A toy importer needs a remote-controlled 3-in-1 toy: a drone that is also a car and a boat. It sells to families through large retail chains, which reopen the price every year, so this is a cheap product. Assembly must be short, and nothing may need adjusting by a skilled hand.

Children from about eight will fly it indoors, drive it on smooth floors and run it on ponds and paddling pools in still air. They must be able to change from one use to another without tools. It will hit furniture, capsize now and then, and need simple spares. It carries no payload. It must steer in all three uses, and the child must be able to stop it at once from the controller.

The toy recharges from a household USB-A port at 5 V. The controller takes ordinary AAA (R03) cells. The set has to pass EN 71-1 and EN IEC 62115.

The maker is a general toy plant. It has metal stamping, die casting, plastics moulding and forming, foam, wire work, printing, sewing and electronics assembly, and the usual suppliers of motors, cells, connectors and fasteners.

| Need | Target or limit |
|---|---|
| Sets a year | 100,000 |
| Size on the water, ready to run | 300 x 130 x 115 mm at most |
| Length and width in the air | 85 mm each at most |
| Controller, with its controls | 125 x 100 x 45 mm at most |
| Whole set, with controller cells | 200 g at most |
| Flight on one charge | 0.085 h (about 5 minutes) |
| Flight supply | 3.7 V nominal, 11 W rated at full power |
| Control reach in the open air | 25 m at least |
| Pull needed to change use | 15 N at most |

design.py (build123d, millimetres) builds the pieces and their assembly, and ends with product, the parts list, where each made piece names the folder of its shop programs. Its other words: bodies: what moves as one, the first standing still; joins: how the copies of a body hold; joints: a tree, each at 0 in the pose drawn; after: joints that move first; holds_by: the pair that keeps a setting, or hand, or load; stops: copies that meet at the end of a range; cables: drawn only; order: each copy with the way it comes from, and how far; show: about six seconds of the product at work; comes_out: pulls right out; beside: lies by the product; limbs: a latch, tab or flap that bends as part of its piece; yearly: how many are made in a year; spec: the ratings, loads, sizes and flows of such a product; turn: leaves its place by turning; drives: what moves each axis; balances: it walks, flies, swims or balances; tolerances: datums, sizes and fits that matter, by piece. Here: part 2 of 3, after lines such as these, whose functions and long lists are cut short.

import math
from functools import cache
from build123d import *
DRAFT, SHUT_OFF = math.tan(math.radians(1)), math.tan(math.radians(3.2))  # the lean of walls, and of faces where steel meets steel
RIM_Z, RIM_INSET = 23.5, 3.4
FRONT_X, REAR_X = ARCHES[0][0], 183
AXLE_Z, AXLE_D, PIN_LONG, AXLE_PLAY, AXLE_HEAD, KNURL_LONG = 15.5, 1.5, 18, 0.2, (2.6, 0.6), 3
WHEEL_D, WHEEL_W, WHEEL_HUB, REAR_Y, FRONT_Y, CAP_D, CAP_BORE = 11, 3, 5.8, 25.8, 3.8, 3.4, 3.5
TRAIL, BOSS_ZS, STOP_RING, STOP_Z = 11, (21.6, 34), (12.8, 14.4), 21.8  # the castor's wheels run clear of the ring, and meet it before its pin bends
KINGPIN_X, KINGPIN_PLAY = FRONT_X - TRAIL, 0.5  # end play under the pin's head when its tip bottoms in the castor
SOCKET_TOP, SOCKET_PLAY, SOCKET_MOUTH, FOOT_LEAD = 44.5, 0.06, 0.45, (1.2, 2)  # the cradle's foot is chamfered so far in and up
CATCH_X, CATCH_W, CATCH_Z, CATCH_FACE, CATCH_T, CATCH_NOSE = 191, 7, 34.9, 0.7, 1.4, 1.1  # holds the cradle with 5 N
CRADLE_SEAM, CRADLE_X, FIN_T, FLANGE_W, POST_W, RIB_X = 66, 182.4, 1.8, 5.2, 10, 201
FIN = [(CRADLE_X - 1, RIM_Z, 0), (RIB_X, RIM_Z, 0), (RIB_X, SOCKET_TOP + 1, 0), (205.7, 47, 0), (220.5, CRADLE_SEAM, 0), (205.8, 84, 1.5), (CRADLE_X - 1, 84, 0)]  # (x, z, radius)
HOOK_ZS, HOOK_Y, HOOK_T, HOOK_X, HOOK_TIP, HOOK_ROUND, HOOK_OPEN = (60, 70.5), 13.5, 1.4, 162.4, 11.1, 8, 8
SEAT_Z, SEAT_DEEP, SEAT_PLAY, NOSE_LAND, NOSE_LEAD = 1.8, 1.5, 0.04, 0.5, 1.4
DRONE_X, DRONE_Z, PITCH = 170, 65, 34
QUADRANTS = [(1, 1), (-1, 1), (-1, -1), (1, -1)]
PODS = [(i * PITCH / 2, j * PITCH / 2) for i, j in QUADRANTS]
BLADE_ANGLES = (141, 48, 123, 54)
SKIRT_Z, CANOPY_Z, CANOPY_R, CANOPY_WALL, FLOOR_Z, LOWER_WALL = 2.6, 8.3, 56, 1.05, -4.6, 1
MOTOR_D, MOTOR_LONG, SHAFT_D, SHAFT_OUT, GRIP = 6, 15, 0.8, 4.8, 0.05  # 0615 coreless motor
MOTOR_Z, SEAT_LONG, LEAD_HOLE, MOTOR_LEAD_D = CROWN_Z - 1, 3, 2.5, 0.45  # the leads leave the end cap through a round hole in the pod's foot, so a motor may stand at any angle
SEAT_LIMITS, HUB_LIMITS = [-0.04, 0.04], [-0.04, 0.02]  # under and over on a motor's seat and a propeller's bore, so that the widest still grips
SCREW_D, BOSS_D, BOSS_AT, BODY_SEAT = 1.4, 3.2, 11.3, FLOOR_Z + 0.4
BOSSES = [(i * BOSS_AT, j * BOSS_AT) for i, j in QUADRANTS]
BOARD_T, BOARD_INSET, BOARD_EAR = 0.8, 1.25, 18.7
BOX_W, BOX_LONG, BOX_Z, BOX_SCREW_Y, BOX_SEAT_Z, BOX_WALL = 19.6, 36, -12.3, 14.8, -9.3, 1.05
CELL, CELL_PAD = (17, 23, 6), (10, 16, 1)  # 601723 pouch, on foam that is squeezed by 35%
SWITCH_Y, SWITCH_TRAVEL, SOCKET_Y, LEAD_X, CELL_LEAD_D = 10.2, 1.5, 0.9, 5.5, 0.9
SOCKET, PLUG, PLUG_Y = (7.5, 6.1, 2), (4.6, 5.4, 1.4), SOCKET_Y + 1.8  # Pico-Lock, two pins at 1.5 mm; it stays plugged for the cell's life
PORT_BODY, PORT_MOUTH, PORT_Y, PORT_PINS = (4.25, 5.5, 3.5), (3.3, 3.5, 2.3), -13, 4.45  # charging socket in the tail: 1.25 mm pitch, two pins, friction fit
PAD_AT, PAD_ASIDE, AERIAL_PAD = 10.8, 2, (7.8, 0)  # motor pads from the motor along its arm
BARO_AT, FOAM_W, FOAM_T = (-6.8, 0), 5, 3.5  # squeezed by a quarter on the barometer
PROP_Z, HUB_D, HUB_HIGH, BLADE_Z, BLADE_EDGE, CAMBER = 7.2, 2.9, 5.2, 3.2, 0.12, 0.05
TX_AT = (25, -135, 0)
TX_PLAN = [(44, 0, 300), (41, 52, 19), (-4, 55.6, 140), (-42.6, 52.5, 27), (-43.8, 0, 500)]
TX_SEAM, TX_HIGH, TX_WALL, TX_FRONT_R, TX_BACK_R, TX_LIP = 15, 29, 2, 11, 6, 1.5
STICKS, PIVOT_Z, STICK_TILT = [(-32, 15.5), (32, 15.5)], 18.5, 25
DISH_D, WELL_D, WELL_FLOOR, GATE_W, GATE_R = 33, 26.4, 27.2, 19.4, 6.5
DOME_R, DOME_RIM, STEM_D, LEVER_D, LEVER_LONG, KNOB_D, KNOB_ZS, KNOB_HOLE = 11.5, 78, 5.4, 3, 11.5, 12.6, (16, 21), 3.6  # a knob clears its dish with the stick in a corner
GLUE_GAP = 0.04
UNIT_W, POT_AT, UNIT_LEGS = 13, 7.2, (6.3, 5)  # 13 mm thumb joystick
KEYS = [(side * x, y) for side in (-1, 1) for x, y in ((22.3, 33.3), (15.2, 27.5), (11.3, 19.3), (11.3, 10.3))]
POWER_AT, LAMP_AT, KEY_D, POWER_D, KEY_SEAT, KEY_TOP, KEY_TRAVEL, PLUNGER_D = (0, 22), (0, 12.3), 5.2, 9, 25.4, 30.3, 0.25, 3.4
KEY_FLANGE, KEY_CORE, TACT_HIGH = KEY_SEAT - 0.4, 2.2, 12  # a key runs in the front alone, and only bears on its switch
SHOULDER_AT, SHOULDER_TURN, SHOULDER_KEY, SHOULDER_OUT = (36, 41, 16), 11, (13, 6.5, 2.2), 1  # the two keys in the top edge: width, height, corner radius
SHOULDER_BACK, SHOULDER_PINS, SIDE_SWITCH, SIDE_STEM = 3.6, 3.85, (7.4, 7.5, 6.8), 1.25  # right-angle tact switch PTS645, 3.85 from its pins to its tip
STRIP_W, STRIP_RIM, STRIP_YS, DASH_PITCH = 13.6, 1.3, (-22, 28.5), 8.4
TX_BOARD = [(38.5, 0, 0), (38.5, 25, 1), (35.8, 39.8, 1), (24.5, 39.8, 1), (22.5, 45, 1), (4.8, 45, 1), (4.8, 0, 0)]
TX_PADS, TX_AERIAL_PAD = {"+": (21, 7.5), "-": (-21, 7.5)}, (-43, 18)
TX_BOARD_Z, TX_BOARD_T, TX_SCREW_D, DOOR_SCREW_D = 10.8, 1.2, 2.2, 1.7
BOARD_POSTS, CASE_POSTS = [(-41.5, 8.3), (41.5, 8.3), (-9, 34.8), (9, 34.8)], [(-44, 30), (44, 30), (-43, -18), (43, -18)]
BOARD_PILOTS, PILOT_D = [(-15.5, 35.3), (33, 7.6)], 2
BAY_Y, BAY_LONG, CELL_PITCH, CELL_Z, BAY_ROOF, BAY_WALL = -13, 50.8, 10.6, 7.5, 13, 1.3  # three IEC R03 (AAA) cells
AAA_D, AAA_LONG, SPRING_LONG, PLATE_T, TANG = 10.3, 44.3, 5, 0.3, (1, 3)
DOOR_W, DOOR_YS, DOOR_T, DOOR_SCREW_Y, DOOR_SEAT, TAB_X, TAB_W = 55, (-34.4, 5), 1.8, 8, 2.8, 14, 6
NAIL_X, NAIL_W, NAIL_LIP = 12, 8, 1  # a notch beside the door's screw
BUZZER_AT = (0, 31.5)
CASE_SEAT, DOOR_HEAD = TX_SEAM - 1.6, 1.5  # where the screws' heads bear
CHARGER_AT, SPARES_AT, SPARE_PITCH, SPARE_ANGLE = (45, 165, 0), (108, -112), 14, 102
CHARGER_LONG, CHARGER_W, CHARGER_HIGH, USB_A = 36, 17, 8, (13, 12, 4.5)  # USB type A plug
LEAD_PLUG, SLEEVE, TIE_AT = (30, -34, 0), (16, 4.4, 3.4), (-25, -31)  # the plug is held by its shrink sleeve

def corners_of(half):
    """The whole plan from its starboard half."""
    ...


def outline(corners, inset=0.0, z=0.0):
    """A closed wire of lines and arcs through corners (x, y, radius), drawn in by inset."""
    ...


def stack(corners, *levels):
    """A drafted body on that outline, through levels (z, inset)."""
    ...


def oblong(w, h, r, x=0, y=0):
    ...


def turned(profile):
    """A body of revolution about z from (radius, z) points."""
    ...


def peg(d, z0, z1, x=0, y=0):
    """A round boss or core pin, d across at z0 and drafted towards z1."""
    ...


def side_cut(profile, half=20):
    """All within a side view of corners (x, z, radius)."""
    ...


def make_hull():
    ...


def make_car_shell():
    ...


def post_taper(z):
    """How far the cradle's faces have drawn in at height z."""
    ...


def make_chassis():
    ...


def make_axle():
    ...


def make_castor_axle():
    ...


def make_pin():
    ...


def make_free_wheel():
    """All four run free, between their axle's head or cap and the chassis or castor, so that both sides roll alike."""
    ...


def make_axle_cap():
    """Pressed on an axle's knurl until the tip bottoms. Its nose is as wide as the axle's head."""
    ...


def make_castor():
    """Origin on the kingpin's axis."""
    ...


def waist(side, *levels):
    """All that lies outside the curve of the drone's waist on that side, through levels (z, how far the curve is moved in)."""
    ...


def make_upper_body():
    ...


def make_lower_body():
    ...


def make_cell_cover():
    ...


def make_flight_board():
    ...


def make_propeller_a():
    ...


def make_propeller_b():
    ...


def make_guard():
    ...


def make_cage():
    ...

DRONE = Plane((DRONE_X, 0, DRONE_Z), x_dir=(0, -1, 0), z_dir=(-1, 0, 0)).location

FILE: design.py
def catch_eye(reach):
    """The opening in the cradle's foot that the chassis' catch drops into, drawn out to starboard."""
    return Plane.XZ.location * stack(oblong(CATCH_W + 1, 3.6, 0.3, CATCH_X, CATCH_Z + 1.85), (-reach, -reach * DRAFT), (1.5, 1.5 * DRAFT))


def make_cradle():
    drafted = lambda plan, *zs: stack(plan, *((z, post_taper(z)) for z in zs))
    back, inner, (lead, rise) = CRADLE_X + FIN_T, HOOK_Y - HOOK_T, FOOT_LEAD
    hooks = lambda y: corners_of([(back, 0, 0), (back, HOOK_Y, 2), (HOOK_X + 4, HOOK_Y, 0.5), (HOOK_X, HOOK_TIP, 0), *y, (CRADLE_X, inner, 0.8), (CRADLE_X, 0, 0)])
    reach, crest = SEAT_DEEP - SEAT_PLAY, SEAT_Z + SEAT_DEEP
    noses = [DRONE * waist(side, (SEAT_Z - 2, -2 - SEAT_PLAY), (crest, reach), (crest + NOSE_LAND, reach), (DRONE_X - HOOK_X, reach - NOSE_LEAD)) for side in (-1, 1)]
    with BuildPart() as arms:
        add(drafted(hooks([(HOOK_X, 8, 0), (DRONE_X + 1, 8, 0), (DRONE_X + 1, inner, 0)]), HOOK_ZS[0], CRADLE_SEAM, HOOK_ZS[1]))
        add(Solid.make_box(20, 2 * inner, 20, Plane((DRONE_X - 18, -inner, DRONE_Z - 10))).cut(*noses), mode=Mode.SUBTRACT)
        with BuildSketch(Plane.XZ):
            with Locations((HOOK_X, CRADLE_SEAM)):
                SlotOverall(40, 2 * HOOK_ROUND, align=(Align.MIN, Align.CENTER))
        extrude(amount=HOOK_Y + 1, both=True, mode=Mode.INTERSECT)
    with BuildPart() as cradle:
        add(drafted(oblong(42, FIN_T, 0, CRADLE_X + 21), RIM_Z, CRADLE_SEAM, 85))
        add(side_cut(FIN), mode=Mode.INTERSECT)
        for x, w in ((CRADLE_X + FIN_T / 2, POST_W), (RIB_X, FLANGE_W)):
            rib = lambda z, less=0: outline(oblong(FIN_T, w - less, 0, x), post_taper(z), z)
            add(Solid.make_loft([rib(RIM_Z + rise / 2, 2 * lead), rib(RIM_Z + 1.5 * rise), rib(CRADLE_SEAM)], ruled=True))
        for x, way in ((back - 0.6, 1), (RIB_X - FIN_T / 2 + 0.6, -1)):  # blends the ribs into the fin
            add(drafted([(x, -FIN_T - 0.5, 0), (x + way * (FIN_T + 0.5), 0, 0), (x, FIN_T + 0.5, 0)], RIM_Z + 2 * rise, CRADLE_SEAM))
        add([side_cut([(x - way, RIM_Z, 0), (x + way * lead, RIM_Z, 0), (x, RIM_Z + rise / 2, 0), (x - way, RIM_Z + rise / 2, 0)])
             for x, way in ((CRADLE_X + post_taper(RIM_Z), 1), (RIB_X + FIN_T / 2 - post_taper(RIM_Z), -1))], mode=Mode.SUBTRACT)
        add(arms.part)
        add(catch_eye(2), mode=Mode.SUBTRACT)
    return cradle.part


def make_motor():
    r, hole = MOTOR_D / 2, SHAFT_D / 2 + 0.02
    with BuildPart() as motor:  # can, magnet, bushes and end cap
        add(turned([(hole, 0), (r - 0.3, 0), (r, -0.3), (r, -MOTOR_LONG), (0, -MOTOR_LONG), (0, 1 - MOTOR_LONG), (1.2, 1 - MOTOR_LONG), (1.2, 2 - MOTOR_LONG),
                    (r - 0.3, 2 - MOTOR_LONG), (r - 0.3, -1), (2.1, -1), (2.1, -11), (hole, -11)]))
    return motor.part


def make_motor_rotor():
    r = SHAFT_D / 2
    with BuildPart() as rotor:  # shaft, commutator and cup winding
        add(turned([(0, SHAFT_OUT), (r, SHAFT_OUT), (r, -11.1), (2.25, -11.1), (2.25, -1.6), (2.55, -1.6), (2.55, -12.2), (0.7, -12.2), (0.7, -13.9), (0, -13.9)]))
    return rotor.part


def block(w, d, h, r=0.0):
    """A bought part's plain body, standing on z = 0."""
    with BuildPart() as part:
        Box(w, d, h, align=(Align.CENTER, Align.CENTER, Align.MIN))
        if r:
            fillet(part.edges().filter_by(Axis.Y), r)
    return part.part


def tapping_screw(d, long):
    head, high = 0.95 * d, 0.83 * d
    with BuildPart() as screw:
        add(turned([(0, -long), (0.1 * d, -long), (d / 2, 0.8 * d - long), (d / 2, 0), (head, 0), (head, 0.58 * high), (0.7 * head, high), (0, high)]))
        with Locations((0, 0, high)):
            Box(d, 0.22 * d, high, mode=Mode.SUBTRACT)
            Box(0.22 * d, d, high, mode=Mode.SUBTRACT)
    return screw.part


def make_barometer_foam():
    with BuildPart() as pad:
        with BuildSketch():
            RectangleRounded(FOAM_W, FOAM_W, 1)
        extrude(amount=FOAM_T)
    return pad.part


def make_cell_foam():
    with BuildPart() as pad:
        with BuildSketch():
            RectangleRounded(*CELL_PAD[:2], 1)
        extrude(amount=CELL_PAD[2])
    return pad.part


def make_slide_switch():
    with BuildPart() as switch:
        add(block(6.7, 2.6, 1.4))
        with Locations((0, 0.6, 0.7)):
            Box(1.3 + SWITCH_TRAVEL, 2, 1, mode=Mode.SUBTRACT)
        with Locations((0, -0.2, 0.7)):
            Box(3 + SWITCH_TRAVEL, 1.2, 1, mode=Mode.SUBTRACT)
    return switch.part


def make_switch_slider():
    with BuildPart() as slider:
        with Locations((SWITCH_TRAVEL / 2, 1.9, 0.7)):
            Box(1.3, 3.8, 0.9)
        with Locations((SWITCH_TRAVEL / 2, -0.2, 0.7)):
            Box(3, 1.1, 0.9)
    return slider.part


def make_cell_socket():
    with BuildPart() as socket:
        add(block(*SOCKET))
        with Locations((0, PLUG_Y - SOCKET_Y, SOCKET[2] / 2)):
            Box(PLUG[0] - 0.02, PLUG[1], PLUG[2] - 0.02, mode=Mode.SUBTRACT)
    return socket.part


def make_charge_socket():
    """Origin at the foot of its mouth, which faces -y."""
    w, long, high = PORT_BODY
    with BuildPart() as socket:
        Box(w, long, high, align=(Align.CENTER, Align.MIN, Align.MIN))
        with Locations((0, 0, high / 2)):
            Box(*PORT_MOUTH, align=(Align.CENTER, Align.MIN, Align.CENTER), mode=Mode.SUBTRACT)
    return socket.part


def across(half):
    """The transmitter's whole plan from its right half."""
    return [(x, y, r) for y, x, r in corners_of(half)]


@cache
def pillow(front, sink):
    """One half of the transmitter as a solid, sink under its skin."""
    face, r = (TX_HIGH - sink, TX_FRONT_R) if front else (sink, TX_BACK_R)
    with BuildPart() as half:
        add(stack(across(TX_PLAN), (TX_SEAM, sink), (face, sink + abs(face - TX_SEAM) * DRAFT * 1.5)))
        fillet(half.faces().sort_by(Axis.Z)[-front].edges(), r - sink)
    return half.part


def shoulder_place(side):
    """A shoulder key's frame, on the skin: z outward, y up."""
    (x, y, z), a = SHOULDER_AT, side * math.radians(SHOULDER_TURN)
    return Plane((side * x, y, z), x_dir=(-math.cos(a), math.sin(a), 0), z_dir=(math.sin(a), math.cos(a), 0)).location


def shoulder_windows():
    """Each half has its part of them, open to the seam and drafted from it."""
    (w, h, r), seam = SHOULDER_KEY, TX_SEAM - SHOULDER_AT[2]
    w, h = w / 2 + 0.2, h / 2 + 0.2
    plan = [(w, -h, r - 0.2), (w + (h - seam) * SHUT_OFF * 0.8, seam, 0), (w, h, r + 0.2)]
    return [shoulder_place(side) * stack(plan + [(-x, y, r) for x, y, r in plan[::-1]], (-2.9, 0), (1.4, 0)) for side in (-1, 1)]


def make_transmitter_front():
    keys = [(x, y, KEY_D) for x, y in KEYS] + [(*POWER_AT, POWER_D)]
    y0, y1 = STRIP_YS
    with BuildPart() as front:
        add(pillow(True, 0))
        add([pillow(True, TX_WALL), stack(across(TX_PLAN), (TX_SEAM, TX_WALL / 2 - 0.04), (TX_SEAM + TX_LIP + 0.1, TX_WALL / 2))], mode=Mode.SUBTRACT)
        inside = [peg(WELL_D + 3, TX_HIGH, KEY_SEAT, x, y) for x, y in STICKS] + [peg(d + 2.7, TX_HIGH, KEY_SEAT, x, y) for x, y, d in keys]
        inside += [peg(4.8, TX_HIGH, TX_SEAM, x, y) for x, y in CASE_POSTS] + [peg(5.9, TX_HIGH, KEY_SEAT, *LAMP_AT)]
        add([boss & pillow(True, TX_WALL / 2) for boss in inside])
        add([peg(0.8 * TX_SCREW_D, TX_SEAM, TX_SEAM + 11, x, y) for x, y in CASE_POSTS], mode=Mode.SUBTRACT)
        for x, y in STICKS:
            add(Pos(x, y) * turned([(0, WELL_FLOOR), (WELL_D / 2 - 1.2, WELL_FLOOR), (WELL_D / 2, TX_HIGH - 0.5), (DISH_D / 2, TX_HIGH - 0.4), (DISH_D / 2 + 0.1, TX_HIGH + 1), (0, TX_HIGH + 1)]), mode=Mode.SUBTRACT)
            add(stack(oblong(GATE_W, GATE_W, GATE_R, x, y), (KEY_SEAT, 0), (TX_HIGH, -0.1)), mode=Mode.SUBTRACT)
        hole = lambda r: turned([(0, KEY_SEAT), (r + 0.25, KEY_SEAT), (r, KEY_SEAT + 0.5), (r + 0.035, TX_HIGH), (0, TX_HIGH)])
        add([Pos(x, y) * hole(d / 2 + 0.15) for x, y, d in keys] + [Pos(LAMP_AT) * hole(1.75)] + shoulder_windows(), mode=Mode.SUBTRACT)
        with BuildSketch(Plane.XY.offset(TX_HIGH)):
            with Locations((0, (y0 + y1) / 2)):
                SlotOverall(y1 - y0, STRIP_W, rotation=90)
        extrude(amount=-0.3, mode=Mode.SUBTRACT)
        with BuildSketch(Plane.XY.offset(TX_HIGH)):
            with Locations((0, (y0 + y1) / 2)):
                SlotOverall(y1 - y0 - 2 * STRIP_RIM, STRIP_W - 2 * STRIP_RIM, rotation=90)
            with Locations((0, POWER_AT[1] - POWER_D / 2 - 0.6)):
                Rectangle(STRIP_W, y1, align=(Align.CENTER, Align.MIN), mode=Mode.SUBTRACT)
        extrude(amount=-0.5, mode=Mode.SUBTRACT)
        with BuildSketch(Plane.XY.offset(TX_HIGH)):
            for x, first in ((-4, -14.4), (0, -10.2), (4, -14.4)):
                with Locations(*[(x, first + k * DASH_PITCH) for k in range(3)]):
                    SlotOverall(3.8, 1.2, rotation=90)
        extrude(amount=-0.75, mode=Mode.SUBTRACT)
    return front.part


CELL_YS = [BAY_Y + k * CELL_PITCH for k in (-1, 0, 1)]
# Each contact: the bay's end that it stands at, and its cells from the first, + for a pip and - for a spring
CONTACTS = {"Minus contact": (-1, 0, "-"), "Right bridge": (1, 0, "+-"), "Left bridge": (-1, 1, "+-"), "Plus contact": (1, 2, "+")}


def contact_place(name):
    end, first, poles = CONTACTS[name]
    return end * BAY_LONG / 2, CELL_YS[first] + (len(poles) - 1) * CELL_PITCH / 2


def door_plan():
    y0, y1 = DOOR_YS
    return across([(DOOR_SCREW_Y + 3.2, 0, 0), (DOOR_SCREW_Y + 3.2, 3.2, 3), (y1, 3.2, 0.5), (y1, DOOR_W / 2, 2), (y0, DOOR_W / 2, 2), (y0, 0, 0)])


def nail_notch(z0, z1, y0, y1, grow=0.0):
    """Across the door's edge, from y0 to y1 of it: a hollow in the back, and a rebate under the door."""
    return stack(oblong(NAIL_W, y1 - y0, 0.5, NAIL_X, DOOR_YS[1] + (y0 + y1) / 2), (z0, -grow - 0.03), (z1, -grow))


def tab_windows():
    return [stack(oblong(TAB_W + 0.6, 5.8, 0, x, DOOR_YS[0] + 0.6), (TX_WALL, 0), (TX_WALL + 2, -0.1)) for x in (-TAB_X, TAB_X)]


def sound_holes():
    return [Pos(BUZZER_AT) * hole for hole in (peg(3, 0, TX_WALL), *(Rot(0, 0, a) * peg(2.8, 0, TX_WALL, 4.4) for a in range(30, 360, 60)))]


def make_transmitter_back():
    bay, plan = oblong(BAY_LONG, 3 * CELL_PITCH + 0.2, 0.4, 0, BAY_Y), across(TX_PLAN)
    with BuildPart() as back:
        add([pillow(False, 0), stack(plan, (TX_SEAM, TX_WALL / 2 + 0.03), (TX_SEAM + TX_LIP, TX_WALL / 2 + 0.06))])
        add([pillow(False, TX_WALL), stack(plan, (TX_SEAM, TX_WALL), (TX_SEAM + TX_LIP, TX_WALL))], mode=Mode.SUBTRACT)
        add([stack(door_plan(), (TX_WALL, -1.6), (TX_WALL + 1.4, -1.5)), stack(bay, (TX_WALL, -BAY_WALL - 0.15), (BAY_ROOF + BAY_WALL, -BAY_WALL)),
             nail_notch(TX_WALL, TX_WALL + 1.4, -1, 3, 1.4), peg(8.8, TX_WALL, DOOR_SEAT + 1.4, 0, DOOR_SCREW_Y), peg(4.2, DOOR_SEAT, TX_BOARD_Z, 0, DOOR_SCREW_Y)])
        add([peg(5, TX_WALL, TX_BOARD_Z, x, y) & pillow(False, TX_WALL / 2) for x, y in BOARD_POSTS] + [peg(7.6, 0, TX_SEAM, x, y) & pillow(False, TX_WALL / 2) for x, y in CASE_POSTS])
        add([stack(door_plan(), (0, -0.25), (TX_WALL, -0.2)), stack(bay, (TX_WALL, -0.15), (BAY_ROOF, 0)), peg(6.2, TX_WALL, DOOR_SEAT, 0, DOOR_SCREW_Y),
             peg(0.8 * DOOR_SCREW_D, DOOR_SEAT, TX_BOARD_Z - 1.5, 0, DOOR_SCREW_Y), nail_notch(0, TX_WALL, -1, 3), *shoulder_windows()], mode=Mode.SUBTRACT)
        r, top = PILOT_D / 2 - 0.04, TX_BOARD_Z + TX_BOARD_T
        add([Pos(x, y) * turned([(0, TX_WALL), (r + 0.5, TX_WALL), (r + 0.4, TX_BOARD_Z), (r, TX_BOARD_Z), (r - 0.01, top), (r - 0.35, top + 0.6), (0, top + 0.6)]) for x, y in BOARD_PILOTS])
        add([stack(oblong(36, 1.2, 0, 0, BAY_Y + k * CELL_PITCH / 2), (BAY_ROOF - 2.2, 0.1), (BAY_ROOF, 0)) for k in (-1, 1)])
        add(tab_windows(), mode=Mode.SUBTRACT)
        add(sound_holes(), mode=Mode.SUBTRACT)
        for name in CONTACTS:
            x, y = contact_place(name)
            add(stack(oblong(*TANG, 0, x - math.copysign(TANG[0] / 2 + 0.1, x), y), (BAY_ROOF, 0), (BAY_ROOF + BAY_WALL, 0)), mode=Mode.SUBTRACT)
        add([peg(0.8 * TX_SCREW_D, TX_BOARD_Z, TX_WALL + 0.5, x, y) for x, y in BOARD_POSTS], mode=Mode.SUBTRACT)
        add([hole for x, y in CASE_POSTS for hole in (peg(5, 0, CASE_SEAT, x, y), peg(TX_SCREW_D + 0.3, CASE_SEAT, TX_SEAM, x, y))], mode=Mode.SUBTRACT)
    return back.part


def make_battery_door():
    with BuildPart() as door:
        add([stack(door_plan(), (0, 0.05), (DOOR_T, 0)), peg(5.8, DOOR_T, DOOR_SEAT, 0, DOOR_SCREW_Y)])
        add([stack(oblong(1, 28, 0, side * (DOOR_W / 2 - 0.8), BAY_Y), (DOOR_T, 0), (TX_WALL, 0.02)) for side in (-1, 1)])  # rest on the bay's ledge
        ribs = [oblong(1, 3 * CELL_PITCH - 2, 0, side * DOOR_W / 6, BAY_Y) for side in (-1, 1)] + [oblong(BAY_LONG - 4, 1, 0, 0, BAY_Y + side * CELL_PITCH / 2) for side in (-1, 1)]
        add([stack(rib, (DOOR_T, 0), (DOOR_T + 0.4, 0.02)) for rib in ribs])
        add([peg(3.6, 0, DOOR_HEAD, 0, DOOR_SCREW_Y), peg(DOOR_SCREW_D + 0.2, DOOR_HEAD, DOOR_SEAT, 0, DOOR_SCREW_Y), nail_notch(DOOR_T, NAIL_LIP, -1.5, 1)], mode=Mode.SUBTRACT)
        for x in (-TAB_X, TAB_X):
            with BuildSketch(Plane.YZ.offset(x)):
                y = DOOR_YS[0]
                Polygon((y + 1.4, DOOR_T), (y + 1.1, TX_WALL + 1.1), (y - 1.8, TX_WALL + 1.1), (y - 1.8, TX_WALL + 0.1), (y, TX_WALL + 0.1), (y, DOOR_T), align=None)
            extrude(amount=TAB_W / 2, both=True)
    return door.part


def make_transmitter_board():
    with BuildPart() as board:
        add(stack(across(TX_BOARD), (0, 0), (TX_BOARD_T, 0)))
        with Locations(*BOARD_POSTS):
            Hole(TX_SCREW_D / 2 + 0.15)
        with Locations(*BOARD_PILOTS):
            Hole(PILOT_D / 2)
    return board.part


def key(d, ring=False):
    """A cored cap that is trapped between the front and its switch's plunger; z = 0 is the top of its flange. ring: a groove round its crown, and a second core."""
    r, core, top, foot = d / 2, KEY_CORE / 2, KEY_TOP - KEY_FLANGE, TX_BOARD_Z + TX_BOARD_T + TACT_HIGH - KEY_FLANGE
    roof = top - 1.3
    hollow = [(core + 1, foot), (core + 1.06, roof), (r - 1.16, roof), (r - 1.1, foot)] if ring else []
    rim = [(r - 0.4, top - 0.1)] + ([(r - 0.85, top), (r - 1, top - 0.25), (r - 1.3, top - 0.25), (r - 1.45, top + 0.05)] if ring else [])
    with BuildPart() as cap:
        with BuildSketch(Plane.XZ):
            with BuildLine():
                Polyline((0, top + 0.25), (0, roof), (core - 0.06, roof), (core, foot), *hollow, (r + 0.9, foot), (r + 0.9, 0), (r + 0.02, 0), (r - 0.04, top - 0.5), *rim)
                TangentArc((0, top + 0.25), rim[-1], tangent=(1, 0))
            make_face()
        revolve(axis=Axis.Z)
    return cap.part


def make_key():
    return key(KEY_D)


def make_power_key():
    return key(POWER_D, ring=True)


def make_shoulder_key():
    """Its flange is trapped behind the wall, and a rib between its two hollows bears on the switch."""
    w, h, r = SHOULDER_KEY
    flange = 1 - SHOULDER_BACK
    with BuildPart() as cap:
        add(stack(oblong(w, h, r), (flange, 0), (SHOULDER_OUT, 0.05)))
        fillet(cap.faces().sort_by(Axis.Z)[-1].edges(), 0.8)
        add(stack(oblong(w + 0.1, h + 2, 0.6), (-SHOULDER_BACK, 0), (flange, 0.02)))
        add([stack(oblong(w / 2 - 1.7, h - 2.2, r - 1.1, side * (w / 4 - 0.25)), (-SHOULDER_BACK, 0), (SHOULDER_OUT - 1.2, 0.05)) for side in (-1, 1)], mode=Mode.SUBTRACT)
    return cap.part


def make_stick_dome():
    """Origin at the stick's pivot."""
    rim, bore, stem, top = math.radians(DOME_RIM), (LEVER_D - GRIP) / 2, STEM_D / 2, KNOB_ZS[1] - 1.2
    rim_z, inner = DOME_R * math.cos(rim), DOME_R - 1.1
    on = lambda radius, r: (r, math.sqrt(radius**2 - r**2))
    with BuildPart() as dome:
        with BuildSketch(Plane.XZ):
            with BuildLine():
                edge = (math.sqrt(inner**2 - rim_z**2), rim_z)
                Polyline(on(DOME_R, stem + 0.08), (stem, top - 0.3), (stem - 0.3, top), (KNOB_HOLE / 2, top), (KNOB_HOLE / 2 - 0.07, LEVER_LONG + 1), (0, LEVER_LONG + 1), (0, LEVER_LONG),
                         (bore, LEVER_LONG), (bore, 6.4), (bore + 0.3, 6), (stem - 0.1, 6), on(inner, stem))
                RadiusArc(on(inner, stem), edge, inner)
                Line(edge, (DOME_R * math.sin(rim), rim_z))
                RadiusArc(on(DOME_R, stem + 0.08), (DOME_R * math.sin(rim), rim_z), DOME_R)
            make_face()
        revolve(axis=Axis.Z)
    return dome.part


def make_stick_knob():
    r, bore, high = KNOB_D / 2, (STEM_D + GLUE_GAP) / 2, KNOB_ZS[1] - KNOB_ZS[0]
    with BuildPart() as knob:
        add(turned([(KNOB_HOLE / 2, high - 1.2), (bore, high - 1.2), (bore + 0.07, 0.4), (bore + 0.3, 0), (bore + 1.1, 0), (bore + 1.2, high - 1.4), (r - 1.4, high - 1.4), (r - 1.3, 1),
                    (r, 1), (r - 0.06, high - 0.5), (r - 0.7, high + 0.2), (r - 1.6, high + 0.2), (KNOB_HOLE / 2 + 0.05, high - 0.1)]))
        with PolarLocations(r + 0.6, 10):
            add(peg(2, high + 1, 0), mode=Mode.SUBTRACT)
        with PolarLocations(3.9, 12):
            add(turned([(0, high - 0.4), (0.5, high - 0.4), (0.3, high + 0.4), (0, high + 0.4)]))
        with PolarLocations(2.7, 12, 15):
            add(turned([(0, high - 0.4), (0.4, high - 0.4), (0.25, high + 0.25), (0, high + 0.25)]))
    return knob.part


def make_stick_unit():
    """Origin at its pivot."""
    foot = TX_BOARD_Z + TX_BOARD_T - PIVOT_Z
    with BuildPart() as unit:
        with Locations((0, 0, foot)):
            Box(UNIT_W, UNIT_W, 2.3 - foot, align=(Align.CENTER, Align.CENTER, Align.MIN))
        with Locations((-POT_AT, 0, foot), Location((0, POT_AT, foot), 90)):
            Box(2.4, 8, 1.5 - foot, align=(Align.CENTER, Align.CENTER, Align.MIN))  # potentiometers
        Sphere(3.55, mode=Mode.SUBTRACT)
        add(turned([(0, 0), (2.6, 0), (5.4, 2.4), (0, 2.4)]), mode=Mode.SUBTRACT)
    return unit.part


def make_stick_lever():
    with BuildPart() as lever:
        Sphere(3.5)
        Cylinder(LEVER_D / 2, LEVER_LONG, align=(Align.CENTER, Align.CENTER, Align.MIN))
    return lever.part


def make_tact_switch():
    with BuildPart() as switch:
        add(block(6, 6, 3.6))
        add(turned([(0, 2 - KEY_TRAVEL), (2.25, 2 - KEY_TRAVEL), (2.25, 3), (PLUNGER_D / 2 + 0.05, 3), (PLUNGER_D / 2 + 0.05, 3.6), (0, 3.6)]), mode=Mode.SUBTRACT)
    return switch.part

def make_tact_plunger():
    with BuildPart() as plunger:
        add(turned([(0, 2), (2.2, 2), (2.2, 3), (PLUNGER_D / 2, 3), (PLUNGER_D / 2, TACT_HIGH), (0, TACT_HIGH)]))
    return plunger.part


def make_shoulder_switch():
    """Origin at its plunger's tip, which points along z; it stands on the board with its -y side."""
    (w, h, long), r, face = SIDE_SWITCH, PLUNGER_D / 2 + 0.05, -SIDE_STEM
    with BuildPart() as switch:
        with Locations((0, TX_TOP - SHOULDER_AT[2], face)):
            Box(w, h, long, align=(Align.CENTER, Align.MIN, Align.MAX))
        add(turned([(0, face - 1.6 - KEY_TRAVEL), (2.25, face - 1.6 - KEY_TRAVEL), (2.25, face - 0.6), (r, face - 0.6), (r, face), (0, face)]), mode=Mode.SUBTRACT)
    return switch.part


def make_shoulder_plunger():
    r, face = PLUNGER_D / 2, -SIDE_STEM
    with BuildPart() as plunger:
        add(turned([(0, face - 1.6), (2.2, face - 1.6), (2.2, face - 0.6), (r, face - 0.6), (r, 0), (0, 0)]))
    return plunger.part


def make_lamp():
    top = TX_HIGH + 0.4 - TX_BOARD_Z - TX_BOARD_T
    with BuildPart() as lamp:
        add(turned([(0, 0), (2, 0), (2, top - 4.4), (1.5, top - 4.4), (1.5, top - 1.5), (0, top - 1.5)]))
        with Locations((0, 0, top - 1.5)):
            Sphere(1.5)
    return lamp.part


def contact(name):
    """Origin on the bay's end wall, at the cells' height."""
    end, _, poles = CONTACTS[name]
    pip = BAY_LONG - AAA_LONG - SPRING_LONG - 2 * PLATE_T
    with BuildPart() as part:
        with Locations((-end * PLATE_T / 2, 0, 0.75)):
            Box(PLATE_T, len(poles) * CELL_PITCH - 1.6, 2 * (BAY_ROOF - CELL_Z) - 1.5)
        with Locations((-end * (TANG[0] / 2 + 0.1), 0, BAY_ROOF - CELL_Z + 0.9)):
            Box(TANG[0] + GRIP, TANG[1] + GRIP, 3.8)  # barbed tang
        for k, pole in enumerate(poles):
            profile = [(0, 0), (2.2, 0), (1.5, pip), (0, pip)] if pole == "+" else [(2.9, 0), (3.5, 0), (2.3, SPRING_LONG), (1.7, SPRING_LONG)]
            add(Plane((-end * PLATE_T, (k - (len(poles) - 1) / 2) * CELL_PITCH, 0), z_dir=(-end, 0, 0)).location * turned(profile))
    return part.part


def make_aaa_cell():
    r = AAA_D / 2
    with BuildPart() as cell:
        add(turned([(0, 0), (r - 0.4, 0), (r, 0.5), (r, AAA_LONG - 1.7), (r - 0.4, AAA_LONG - 1.2), (1.85, AAA_LONG - 1.2), (1.85, AAA_LONG), (0, AAA_LONG)]))
    return cell.part


def make_charger():
    """Origin under the root of the USB plug, which points along x."""
    w = CHARGER_W / 2
    with BuildPart() as charger:
        add(stack(corners_of([(0, 0, 0), (0, w, 1.5), (-22, w, 3), (-27, 5, 3), (-CHARGER_LONG, 4, 1.5), (-CHARGER_LONG, 0, 0)]), (0, 0.9), (1.2, 0), (CHARGER_HIGH - 1.2, 0), (CHARGER_HIGH, 0.9)))
        with BuildSketch(Plane.XY.offset(CHARGER_HIGH)):
            with Locations((-14, 0)):
                Ellipse(5.5, 5)
                Rectangle(9, 10, align=(Align.MIN, Align.CENTER))
        extrude(amount=-0.4, mode=Mode.SUBTRACT)
        with BuildSketch(Plane.YZ.offset(-31)) as groove:
            with Locations((0, CHARGER_HIGH / 2)):
                Rectangle(CHARGER_W, CHARGER_HIGH)
                RectangleRounded(7.4, CHARGER_HIGH - 1.4, 1, mode=Mode.SUBTRACT)
        for k in (-1, 0, 1):
            extrude(Pos(2.4 * k, 0) * groove.sketch, 0.4, both=True, mode=Mode.SUBTRACT)
        with Locations((2.6 - CHARGER_LONG, 0, CHARGER_HIGH)):
            Box(2.6, 2.4, 6, mode=Mode.SUBTRACT)  # the strain relief's window
    return charger.part


def make_usb_plug():
    long, w, h = USB_A
    with BuildPart() as plug:
        with Locations((long / 2, 0, CHARGER_HIGH / 2)):
            Box(long, w, h)
            with Locations((1.5, 0, 0.9)):
                Box(long, w - 0.6, 2, mode=Mode.SUBTRACT)
            with Locations((-1.6, 0, h / 2)), GridLocations(4.6, 5.5, 2, 2):
                Box(2, 2.5, 1, mode=Mode.SUBTRACT)
    return plug.part


def make_charger_plug():
    """Origin under its flange; the nose, which enters the drone's charging socket, points along x."""
    (w, long, high), z = PORT_MOUTH, SLEEVE[2] / 2
    with BuildPart() as plug:
        with Locations((0, 0, z)):
            Box(0.6, PORT_BODY[0], high + 0.9, align=(Align.MIN, Align.CENTER, Align.CENTER))
            Box(0.6 + long - 0.1, w - 0.1, high - 0.1, align=(Align.MIN, Align.CENTER, Align.CENTER))
    return plug.part


def make_plug_sleeve():
    long, w, h = SLEEVE
    with BuildPart() as sleeve:
        for x, wide, high in ((0, w, h), (-5, w, h), (-7.5, 2.8, 2.6), (-long, 2.6, 2.4)):
            with BuildSketch(Plane.YZ.offset(x)):
                with Locations((0, h / 2)):
                    RectangleRounded(wide, high, 1)
        loft(ruled=True)
    return sleeve.part


def on_drone(x, y, z):
    return list((DRONE * Pos(x, y, z)).position)


def on_transmitter(x, y, z):
    return [TX_AT[0] + x, TX_AT[1] + y, z]


def on_arm(k, inboard, aside, z):
    """A point in the drone's frame, from motor k's axis along its arm."""
    (x, y), (i, j) = PODS[k], QUADRANTS[k]
    return x + i * (aside - inboard) / math.sqrt(2), y - j * (aside + inboard) / math.sqrt(2), z


TX = Location(TX_AT)
TX_TOP = TX_BOARD_Z + TX_BOARD_T
CHARGER = Location(CHARGER_AT, 28)
CELL_Z0 = FLOOR_Z - CELL[2]

if __name__ == "__main__":
    free_wheel, axle_cap = make_free_wheel(), make_axle_cap()
    motor, rotor, prop_a, prop_b = make_motor(), make_motor_rotor(), make_propeller_a(), make_propeller_b()
    body_screw, cover_screw, case_screw = tapping_screw(SCREW_D, 8), tapping_screw(SCREW_D, 5), tapping_screw(TX_SCREW_D, 6.5)
    unit, lever, dome, knob, cell = make_stick_unit(), make_stick_lever(), make_stick_dome(), make_stick_knob(), make_aaa_cell()
    switch, plunger, cap = make_tact_switch(), make_tact_plunger(), make_key()
    side_switch, side_plunger, side_cap = make_shoulder_switch(), make_shoulder_plunger(), make_shoulder_key()
    spare = lambda k: Location((SPARES_AT[0] + k * SPARE_PITCH, SPARES_AT[1], 0), SPARE_ANGLE)
    fitted = lambda k: DRONE * Location((*PODS[k], PROP_Z), BLADE_ANGLES[k])
    head = lambda x, y: Location((x, -y - WHEEL_HUB - AXLE_PLAY, AXLE_Z), to_port)
    down, to_port, to_starboard, tracks = (180, 0, 0), (90, 0, 0), (-90, 0, 0), ((FRONT_X, FRONT_Y), (REAR_X, REAR_Y))
    assembly = Compound(children=[
        Location() * make_hull(),  # Hull-1
        Location() * make_chassis(),  # Chassis-1
        Location() * make_car_shell(),  # Car shell-1
        Location((KINGPIN_X, 0, 0)) * make_castor(),  # Castor-1
        Location((KINGPIN_X, 0, BOSS_ZS[1] + KINGPIN_PLAY)) * make_pin(),  # Pin-1
        head(FRONT_X, FRONT_Y) * make_castor_axle(),  # Castor axle-1
        head(REAR_X, REAR_Y) * make_axle(),  # Axle-1
        *[Location((x, side * y, AXLE_Z), way) * free_wheel for side, way in ((-1, to_port), (1, to_starboard)) for x, y in tracks],  # Free wheel
        *[Location((x, y + WHEEL_HUB + AXLE_PLAY, AXLE_Z), to_starboard) * axle_cap for x, y in tracks],  # Axle cap
        Location() * make_cradle(),  # Cradle-1
        DRONE * make_upper_body(),  # Upper body-1
        DRONE * make_lower_body(),  # Lower body-1
        DRONE * make_cell_cover(),  # Cell cover-1
        DRONE * make_guard(),  # Guard-1
        DRONE * make_cage(),  # Cage-1
        DRONE * make_flight_board(),  # Flight board-1
        DRONE * Location((*BARO_AT, FLOOR_Z + LOWER_WALL)) * make_barometer_foam(),  # Barometer foam-1
        DRONE * Location((0, SWITCH_Y, BOARD_T)) * make_slide_switch(),  # Slide switch-1
        DRONE * Location((0, SWITCH_Y, BOARD_T)) * make_switch_slider(),  # Switch slider-1
        DRONE * Location((0, SOCKET_Y, -SOCKET[2])) * make_cell_socket(),  # Cell socket-1
        DRONE * Location((0, PORT_Y, -PORT_BODY[2])) * make_charge_socket(),  # Charge socket-1
        DRONE * Location((0, PLUG_Y, -(SOCKET[2] + PLUG[2]) / 2)) * block(*PLUG),  # Cell plug-1
        DRONE * Location((0, 0, CELL_Z0)) * block(*CELL, 1.5),  # Cell-1
        DRONE * Location((0, 0, BOX_Z + BOX_WALL)) * make_cell_foam(),  # Cell foam-1
        *[DRONE * Location((x, y, MOTOR_Z)) * motor for x, y in PODS],  # Motor
        *[DRONE * Location((x, y, MOTOR_Z)) * rotor for x, y in PODS],  # Motor rotor
        *[place * prop_a for place in (fitted(1), fitted(3), spare(0), spare(2))],  # Propeller A
        *[place * prop_b for place in (fitted(0), fitted(2), spare(1), spare(3))],  # Propeller B
        *[DRONE * Location((x, y, BODY_SEAT), down) * body_screw for x, y in BOSSES],  # Body screw
        *[DRONE * Location((0, y, BOX_SEAT_Z - BOX_WALL), down) * cover_screw for y in (-BOX_SCREW_Y, BOX_SCREW_Y)],  # Cover screw
        TX * make_transmitter_back(),  # Transmitter back-1
        TX * make_transmitter_front(),  # Transmitter front-1
        TX * make_battery_door(),  # Battery door-1
        TX * Location((0, 0, TX_BOARD_Z)) * make_transmitter_board(),  # Transmitter board-1
        *[TX * Location((x, y, PIVOT_Z)) * unit for x, y in STICKS],  # Stick unit
        *[TX * Location((x, y, PIVOT_Z)) * lever for x, y in STICKS],  # Stick lever
        *[TX * Location((x, y, PIVOT_Z)) * dome for x, y in STICKS],  # Stick dome
        *[TX * Location((x, y, PIVOT_Z + KNOB_ZS[0])) * knob for x, y in STICKS],  # Stick knob
        *[TX * Location((x, y, TX_TOP)) * switch for x, y in KEYS + [POWER_AT]],  # Tact switch
        *[TX * Location((x, y, TX_TOP)) * plunger for x, y in KEYS + [POWER_AT]],  # Tact plunger
        *[TX * Location((x, y, KEY_FLANGE)) * cap for x, y in KEYS],  # Key
        TX * Location((*POWER_AT, KEY_FLANGE)) * make_power_key(),  # Power key-1
        *[TX * shoulder_place(side) * Location((0, 0, -SHOULDER_BACK)) * side_switch for side in (-1, 1)],  # Shoulder switch
        *[TX * shoulder_place(side) * Location((0, 0, -SHOULDER_BACK)) * side_plunger for side in (-1, 1)],  # Shoulder plunger
        *[TX * shoulder_place(side) * side_cap for side in (-1, 1)],  # Shoulder key
        TX * Location((*LAMP_AT, TX_TOP)) * make_lamp(),  # Lamp-1
        TX * Location((*contact_place("Minus contact"), CELL_Z)) * contact("Minus contact"),  # Minus contact-1
        TX * Location((*contact_place("Right bridge"), CELL_Z)) * contact("Right bridge"),  # Right bridge-1
        TX * Location((*contact_place("Left bridge"), CELL_Z)) * contact("Left bridge"),  # Left bridge-1
        TX * Location((*contact_place("Plus contact"), CELL_Z)) * contact("Plus contact"),  # Plus contact-1
        *[TX * Location((way * (SPRING_LONG + PLATE_T - BAY_LONG / 2), y, CELL_Z), (0, 90 * way, 0)) * cell for y, way in zip(CELL_YS, (1, -1, 1))],  # AAA cell
        *[TX * Location((x, y, TX_TOP)) * case_screw for x, y in BOARD_POSTS],  # Board screw
        *[TX * Location((x, y, CASE_SEAT), down) * case_screw for x, y in CASE_POSTS],  # Case screw
        TX * Location((0, DOOR_SCREW_Y, DOOR_HEAD), down) * tapping_screw(DOOR_SCREW_D, 5),  # Door screw-1
        CHARGER * make_charger(),  # Charger-1
        CHARGER * make_usb_plug(),  # USB plug-1
        CHARGER * Location(LEAD_PLUG) * make_charger_plug(),  # Charger plug-1
        CHARGER * Location(LEAD_PLUG) * make_plug_sleeve(),  # Plug sleeve-1
    ])

BLUE, BLACK, GREY = "#109bd5 plastic", "#1a1a1c plastic", "#4b4c57 plastic"
AFT, FORE, STARBOARD, PORT, UP, DOWN = [1, 0, 0], [-1, 0, 0], [0, 1, 0], [0, -1, 0], [0, 0, 1], [0, 0, -1]
ROTORS = ["upper port rotor", "upper starboard rotor", "lower starboard rotor", "lower port rotor"]
WHEELS = {f"{end} {side} wheel": (f"{end} axle", x, way * y) for side, way in (("port", -1), ("starboard", 1)) for end, x, y in (("front", FRONT_X, FRONT_Y), ("rear", REAR_X, REAR_Y))}
PROPELLERS = ["Propeller B-1", "Propeller A-1", "Propeller B-2", "Propeller A-2"]
KEY_NAMES = ["return key", "headless key", "take-off key", "stop key", "right trim", "left trim", "forward trim", "back trim", "power key", "speed key", "flip key"]
KEY_CAPS = [f"Key-{k + 1}" for k in range(len(KEYS))] + ["Power key-1", "Shoulder key-1", "Shoulder key-2"]
KEY_UNITS = [[f"{kind} plunger-{k + 1}", f"{kind} switch-{k + 1}"] for kind, count in (("Tact", len(KEYS) + 1), ("Shoulder", 2)) for k in range(count)]
KEY_AXES = [Axis(on_transmitter(x, y, KEY_SEAT), DOWN) for x, y in KEYS + [POWER_AT]] + [(TX * shoulder_place(side)).z_axis.reverse() for side in (-1, 1)]
STICK_NAMES = ["left stick", "right stick"]
MOTOR_NAME = "coreless motor 0615, 17,000 rpm a volt, 3.7 V 0.75 A, 0.8 mm shaft"  # two of each hand
CHARGER_NAME = "USB charging lead, 5 V in, 4.2 V 250 mA out"
PORT_NAME = "connector MX1.25, 2 pins, keyed, friction fit, 1 A"
LEAD_PLUG_NAME = f"{PORT_NAME}, plug with shrink sleeve on the charging lead"
SWITCH_NAME = "slide switch MSK-12C02, 2.5 mm knob, 12 V 50 mA"
STICK_NAME = "thumb joystick 13 x 13, two 10k potentiometers, spring centred"
TACT_NAME, SIDE_TACT_NAME = f"tact switch 6 x 6 x {TACT_HIGH}, 1.6 N", "right-angle tact switch 6 x 6 PTS645, 1.6 N"


def made(name, material, finish, **more):
    return {name: {"folder": name.lower().replace(" ", "_"), "material": material, "finish": finish, **more}}


def bought(name, what, finish, grams, **more):
    return {name: {"bought": what, "finish": finish, "grams": grams, **more}}


def copies(name, count):
    return [f"{name}-{k + 1}" for k in range(count)]


def put(names, way, travel, **more):
    return {"put": [names] if isinstance(names, str) else names, "from": way, "travel": travel, **more}


def lead(d, colour, body, place, points):
    """A cable through (point, direction) pairs in a module's own frame."""
    turn = Location((0, 0, 0), place.orientation)
    return {"d": d, "finish": f"{colour} plastic", "through": [[body, list((place * Pos(p)).position), list((turn * Pos(Vector(way).normalized())).position)] for p, way in points]}


def motor_lead(k, side):
    """Out of the end cap, round through the pod's foot, up the slot and along the arm."""
    colour = (("red", "blue"), ("white", "black"))[k % 2][side > 0]
    way = lambda inboard, aside: Vector(on_arm(k, inboard, aside, 0)) - Vector(on_arm(k, 0, 0, 0))
    cap, bend, riser = MOTOR_Z - MOTOR_LONG, 3 * MOTOR_LEAD_D, MOTOR_D / 2 + 0.45
    turn = [(on_arm(k, riser - n * bend, side * 0.3, z), towards) for n, z, towards in ((2, cap, DOWN), (1, cap - bend, way(1, 0)), (0, cap, UP), (0, FLOOR_Z, UP))]
    return lead(MOTOR_LEAD_D, colour, "drone", DRONE, [*turn, (on_arm(k, 5.2, side * 0.5, -2.7), way(1, side * 0.6)), (on_arm(k, 8.2, side * 2.2, -2.4), way(1, 0)), (on_arm(k, PAD_AT, side * PAD_ASIDE, 0), UP)])


def cell_lead(side):
    """From the cell's tail forward in the hatch, and round into the plug. The red core ends on the socket's plus pin, at +x."""
    x, pin, z, end = LEAD_X - side * 0.75, side * 0.75, FLOOR_Z + 2, PLUG_Y + PLUG[1] / 2
    return lead(CELL_LEAD_D, "red" if side > 0 else "black", "drone", DRONE, [((x, 2 - CELL[1] / 2, FLOOR_Z), (0, 1, 2)), ((x, -5.5, z), (0, 1, 0)), ((x, end, z), (0, 1, 0)),
                (((x + pin) / 2, end + 4 - side * 0.6, z + 0.7), (-1, 0, 0.3)), ((pin, end, -SOCKET[2] / 2), (0, -1, 0))])


def battery_lead(name, pole):
    (x, y), (px, py), top = contact_place(name), TX_PADS[pole], BAY_ROOF + 2.8
    x -= math.copysign(TANG[0] / 2 + 0.1, x)
    return lead(0.9, "red" if pole == "+" else "black", "hull", TX, [((x, y, top), UP), (((x + px) / 2, (y + py) / 2, top + 5), (px - x, py - y, 0)), ((px, py, top), DOWN), ((px, py, TX_TOP), DOWN)])


def charger_lead():
    """The lead lies in a hank, a figure of eight three turns deep."""
    d, points = 1.6, [((-CHARGER_LONG, 0, CHARGER_HIGH / 2), FORE)]
    for turn in range(3):
        z, out = d / 2 + 3.4 * turn, 1.8 * turn
        points += [((-52 - out, -22, z), (0, -1, 0)), ((-42, -33 - out, z), AFT), ((*TIE_AT, z), (1, 0.3, 0)), ((-6, -25 + out, z), AFT),
                   ((3 + out, -35, z + 0.8), (0, -1, 0)), ((-8, -43 - out, z + 1.7), FORE), ((*TIE_AT, z + 1.7), (-0.7, 1, 0)), ((-42, -14 + out, z + 2), FORE)][:4 if turn == 2 else 8]
    return lead(d, "black", "hull", CHARGER, points + [((LEAD_PLUG[0] - SLEEVE[0], LEAD_PLUG[1], SLEEVE[2] / 2), AFT)])


def twist_tie():
    """Round the hank's waist."""
    x, y = TIE_AT
    return lead(0.9, "black", "hull", CHARGER, [((x + 5, y + 17, 9), (-0.5, -1, 0)), ((x, y + 3.2, 7.5), (0, 0.2, -1)), ((x, y + 2.8, 0.5), (0, -0.3, -1)), ((x, y - 2.8, 0.5), (0, -0.3, 1)),
                                                ((x, y - 3, 7.5), UP), ((x + 1, y + 1, 10), STARBOARD), ((x + 6, y + 17, 9), (0.3, 1, 0))])


def hook(name, side):
    ys = sorted((side * (HOOK_TIP - 3), side * (HOOK_Y + 1)))
    return {"name": name, "of": "Cradle-1", "box": [[HOOK_X - 1, ys[0], HOOK_ZS[0] - 1], [CRADLE_X - 1, ys[1], HOOK_ZS[1] + 1]],
            "at": [CRADLE_X - 1, side * (HOOK_Y - HOOK_T / 2), CRADLE_SEAM], "axis": [0, 0, -side], "range": [0, HOOK_OPEN]}


spin = lambda turns: {name: turns * 360 * (-1) ** k for k, name in enumerate(ROTORS)}
roll = lambda turns: {name: turns * 360 for name in WHEELS}
product = {
    "name": "3-in-1 drone, car and boat",
    "yearly": 100000,
    "pieces": {
        **made("Hull", "foam", "#6d7683 plastic"),  # EPP beads of 35 g/l, fused with steam
        **made("Chassis", "PP", BLUE), **made("Car shell", "PVC", "white plastic", flexible=True), **made("Castor", "acetal (POM)", BLACK),
        **made("Axle", "stainless steel 304", "stainless steel"), **made("Castor axle", "stainless steel 304", "stainless steel"), **made("Pin", "stainless steel 304", "stainless steel"),
        **made("Free wheel", "PP", BLACK), **made("Axle cap", "PP", BLACK),
        **made("Cradle", "ABS", BLUE), **made("Upper body", "ABS", BLUE), **made("Lower body", "ABS", BLUE), **made("Cell cover", "ABS", BLUE),
        **made("Guard", "PA6", BLACK), **made("Cage", "PA6", BLACK), **made("Propeller A", "PA6", BLACK), **made("Propeller B", "PA6", BLACK),
        **made("Flight board", "FR4", "green plastic"), **made("Barometer foam", "foam", "black plastic"), **made("Cell foam", "foam", "black plastic"),
        **bought("Slide switch", SWITCH_NAME, "steel", 0.12), **bought("Switch slider", SWITCH_NAME, "#d8cba8 plastic", 0.02),
        **bought("Cell socket", "Pico-Lock socket 1.5 mm, 2 pins, keyed, 3.5 A", "white plastic", 0.1), **bought("Cell plug", "Pico-Lock plug 1.5 mm, 2 pins, keyed, 3.5 A", "white plastic", 0.05),
        **bought("Charge socket", f"{PORT_NAME}, right-angle socket with through-hole pins", "white plastic", 0.1),
        **bought("Cell", "lithium polymer cell 601723, 3.7 V 180 mAh 25 C, with protection circuit and thermistor", "aluminium", 4.8),
        **bought("Motor", MOTOR_NAME, "steel", 1.4), **bought("Motor rotor", MOTOR_NAME, "copper", 0.3),
        "Body screw": {"bought": "TAPPING 1.4x8"}, "Cover screw": {"bought": "TAPPING 1.4x5"},
        **made("Transmitter back", "ABS", GREY), **made("Transmitter front", "ABS", GREY), **made("Battery door", "ABS", GREY), **made("Transmitter board", "FR4", "green plastic"),
        **made("Stick dome", "ABS", BLACK), **made("Stick knob", "ABS", GREY), **made("Key", "ABS", BLACK), **made("Power key", "ABS", BLACK), **made("Shoulder key", "ABS", BLACK),
        **bought("Stick unit", STICK_NAME, "steel", 3), **bought("Stick lever", STICK_NAME, "black plastic", 0.4),
        **bought("Tact switch", TACT_NAME, "black plastic", 0.25), **bought("Tact plunger", TACT_NAME, "black plastic", 0.1),
        **bought("Shoulder switch", SIDE_TACT_NAME, "steel", 0.4), **bought("Shoulder plunger", SIDE_TACT_NAME, "black plastic", 0.05),
        **bought("Lamp", "red LED 3 mm on a 13 mm spacer", "red plastic", 0.3),
        **{name: {"bought": f"AAA battery contact, {name.lower()}", "finish": "nickel", "material": "spring steel", "grams": 0.4 * len(poles)} for name, (_, _, poles) in CONTACTS.items()},
        "AAA cell": {"bought": "CELL AAA"}, "Board screw": {"bought": "TAPPING 2.2x6.5"}, "Case screw": {"bought": "TAPPING 2.2x6.5"}, "Door screw": {"bought": "TAPPING 1.7x5"},
        **bought("Charger", CHARGER_NAME, "#f5e11e plastic", 5), **bought("USB plug", CHARGER_NAME, "steel", 1.5),
        **bought("Charger plug", LEAD_PLUG_NAME, "white plastic", 0.1), **bought("Plug sleeve", LEAD_PLUG_NAME, "black plastic", 0.1),
    },
    "bodies": {
        "hull": ["Hull-1"],
        "car": ["Chassis-1", "Car shell-1"],
        "castor": ["Castor-1", "Pin-1"],
        "front axle": ["Castor axle-1", "Axle cap-1"],
        "rear axle": ["Axle-1", "Axle cap-2"],
        **{name: [f"Free wheel-{k + 1}"] for k, name in enumerate(WHEELS)},
        "cradle": ["Cradle-1"],
        "drone": ["Upper body-1", "Lower body-1", "Cell cover-1", "Guard-1", "Cage-1", "Flight board-1", "Barometer foam-1", "Cell foam-1", "Slide switch-1", "Cell socket-1", "Charge socket-1", "Cell plug-1", "Cell-1",
                  *copies("Motor", 4), *copies("Body screw", 4), *copies("Cover screw", 2)],
        "slider": ["Switch slider-1"],
        **{name: [f"Motor rotor-{k + 1}", PROPELLERS[k]] for k, name in enumerate(ROTORS)},
        **{name: [f"{piece}-{k + 1}" for piece in ("Stick lever", "Stick dome", "Stick knob")] for k, name in enumerate(STICK_NAMES)},
        **{name: [plunger, cap] for name, (plunger, _), cap in zip(KEY_NAMES, KEY_UNITS, KEY_CAPS)},
    },
    "joins": [
        ["Car shell-1", "Chassis-1", "snap"], ["Guard-1", "Lower body-1", "snap"], ["Cage-1", "Guard-1", "snap"],
        ["Barometer foam-1", "Lower body-1", "glue"], ["Cell foam-1", "Cell cover-1", "glue"],
        ["Slide switch-1", "Flight board-1", "solder"], ["Cell socket-1", "Flight board-1", "solder"], ["Charge socket-1", "Flight board-1", "solder"], ["Lamp-1", "Transmitter board-1", "solder"],
        ["Cell plug-1", "Cell socket-1", "press"],  # it latches in its socket
        ["Castor-1", "Pin-1", "press"], ["Axle cap-1", "Castor axle-1", "press"], ["Axle cap-2", "Axle-1", "press"],  # on knurls
        *[[name, "Upper body-1", "press"] for name in copies("Motor", 4)],  # and shut in by the lower body, which their cans guide
        *[[name, f"Motor rotor-{k + 1}", "press"] for k, name in enumerate(PROPELLERS)],
        *[[name, "Transmitter board-1", "solder"] for name in copies("Stick unit", 2) + [switch for _, switch in KEY_UNITS]],
        *[[f"Stick knob-{k}", f"Stick dome-{k}", "glue"] for k in (1, 2)],
        *[[f"Stick dome-{k}", f"Stick lever-{k}", "press"] for k in (1, 2)],  # the domes are also captive under the front
        *[[f"{name}-1", "Transmitter back-1", "press"] for name in CONTACTS],  # by a barbed tang, drawn plain
    ],
    "tolerances": {
        "Upper body": {"features": [{"at": [x, y, MOTOR_Z - SEAT_LONG + 1], "d": MOTOR_D - GRIP, "size": SEAT_LIMITS} for x, y in PODS]},
        **{name: {"features": [{"at": [0, 0, 2], "d": SHAFT_D - GRIP, "size": HUB_LIMITS}]} for name in ("Propeller A", "Propeller B")},
    },
    "joints": [
        {"name": "car lift", "type": "slide", "on": "hull", "moves": "car", "at": [160, 0, RIM_Z], "axis": UP, "range": [0, 40], "comes_out": True, "holds_by": ["Chassis-1", "Hull-1"]},
        {"name": "castor", "type": "hinge", "on": "car", "moves": "castor", "at": [KINGPIN_X, 0, BOSS_ZS[0]], "axis": UP},
        *[{"name": name, "type": "hinge", "on": on, "moves": name, "at": [x, y, AXLE_Z], "axis": PORT} for name, on, x, y in (
            ("front axle", "castor", FRONT_X, 0), ("rear axle", "car", REAR_X, 0), *((name, *place) for name, place in WHEELS.items()))],
        {"name": "cradle lift", "type": "slide", "on": "car", "moves": "cradle", "at": [RIB_X, 0, SOCKET_TOP], "axis": UP, "range": [0, 45], "comes_out": True,
         "after": {"cradle catch": 6}, "holds_by": "hand"},  # seated, the catch holds it; drawn out, it is in the hand
        # The drone is pulled out of its hooks by hand and then flies free
        {"name": "take-off", "type": "turn-slide", "on": "cradle", "moves": "drone", "at": on_drone(0, 0, 0), "axis": FORE, "about": [0, 1, 0], "range": {"slide": [0, 70], "turn": [0, 90]},
         "comes_out": True, "after": {"cradle catch": 6, "cradle lift": 45, "port hook": HOOK_OPEN, "starboard hook": HOOK_OPEN}},
        {"name": "switch", "type": "slide", "on": "drone", "moves": "slider", "at": on_drone(0, SWITCH_Y, BOARD_T), "axis": [0, 1, 0], "range": [0, SWITCH_TRAVEL], "holds_by": ["Switch slider-1", "Slide switch-1"]},
        *[{"name": name, "type": "hinge", "on": "drone", "moves": name, "at": on_drone(*PODS[k], PROP_Z), "axis": FORE} for k, name in enumerate(ROTORS)],
        # A stick is a gimbal that cannot twist; sticks and keys return by the springs inside their bought units
        *[{"name": name, "type": "ball", "on": "hull", "moves": name, "at": on_transmitter(*STICKS[k], PIVOT_Z), "axis": UP,
           "range": {"tilt": [-STICK_TILT, STICK_TILT], "lean": [-STICK_TILT, STICK_TILT]}, "holds_by": [f"Stick lever-{k + 1}", f"Stick unit-{k + 1}"]} for k, name in enumerate(STICK_NAMES)],
        *[{"name": name, "type": "slide", "on": "hull", "moves": name, "at": list(axis.position), "axis": list(axis.direction), "range": [0, KEY_TRAVEL], "holds_by": unit}
          for name, axis, unit in zip(KEY_NAMES, KEY_AXES, KEY_UNITS)],
    ],
    "limbs": [hook("port hook", -1), hook("starboard hook", 1),
              {"name": "cradle catch", "of": "Chassis-1", "box": [[CATCH_X - CATCH_W / 2 - 0.2, -0.6, RIM_Z + 0.2], [CATCH_X + CATCH_W / 2 + 0.2, 2.6, CATCH_Z + 4]],
               "at": [CATCH_X, CATCH_FACE + CATCH_T / 2, RIM_Z + 0.2], "axis": FORE, "range": [0, 6]}],
    "stops": [
        {"joint": "car lift", "at": 0, "between": ["Chassis-1", "Hull-1"]}, {"joint": "cradle lift", "at": 0, "between": ["Cradle-1", "Chassis-1"]},
        *[{"joint": "switch", "at": at, "between": ["Switch slider-1", "Slide switch-1"]} for at in (0, SWITCH_TRAVEL)],
        *[{"joint": name, "at": at, "between": unit} for name, unit in zip(KEY_NAMES, KEY_UNITS) for at in (0, KEY_TRAVEL)],
    ],
    # Each motor: 0.33 mN m at 0.75 A turns its propeller at 42,000 rpm, for 9.5 g of thrust; on a full cell, 0.43 mN m at 0.93 A gives up to 49,000 rpm.
    "drives": [{"joint": name, "by": [f"Motor-{k + 1}", f"Motor rotor-{k + 1}"], "rated": 0.00033, "peak": 0.00043, "speed": 294000} for k, name in enumerate(ROTORS)],
    "balances": True,
    # Drone rails: the cell gives 3.7 V, 3 A at full thrust, through its lead and plug to the flight board. It is charged there with 4.2 V, 250 mA, through the socket in the tail.
    #   Four low-side MOSFETs with flyback diodes drive the motors, 0.75 A each, by a pair of leads in each arm. Their pulses are staggered, so that one shunt reads each motor's step in turn:
    #   the controller holds a motor to 0.93 A and all four to 3.5 A. Behind the slide switch a regulator gives 3 V, 30 mA to the radio controller, the inertial sensor and the barometer, all on the board.
    # Transmitter rails: three AAA cells give 4.5 V, 30 mA by two leads to its board; behind a diode a regulator gives 3 V to the radio's output stage, which takes more in bursts, and to the radio controller, which feeds sticks, eleven keys, lamp and buzzer.
    #   The stop key, a lost link, a low cell or a rotor blocked for 0.2 s shuts all four MOSFETs off, and a fifth in their common supply, which also opens when the slide switch is off. There are no brakes, encoders or fans. The two aerials end free.
    "cables": [*[motor_lead(k, side) for k in range(4) for side in (-1, 1)], cell_lead(1), cell_lead(-1), battery_lead("Plus contact", "+"), battery_lead("Minus contact", "-"), charger_lead(), twist_tie(),
               lead(0.5, "white", "drone", DRONE, [((*AERIAL_PAD, BOARD_T), UP), ((4.5, -1, 4.2), FORE), ((-2, -4, 4.6), (-1, 0.2, 0)), ((-5, 0, 4.4), (0, 1, 0)), ((-2, 4, 4.6), AFT), ((4, 5, 4.4), AFT)]),  # aerial
               lead(0.6, "white", "hull", TX, [((*TX_AERIAL_PAD, TX_TOP), UP), ((-47, 13, TX_TOP + 4), (-0.3, -1, 0)), ((-48, -10, TX_TOP + 4), (0, -1, 0))])],  # aerial
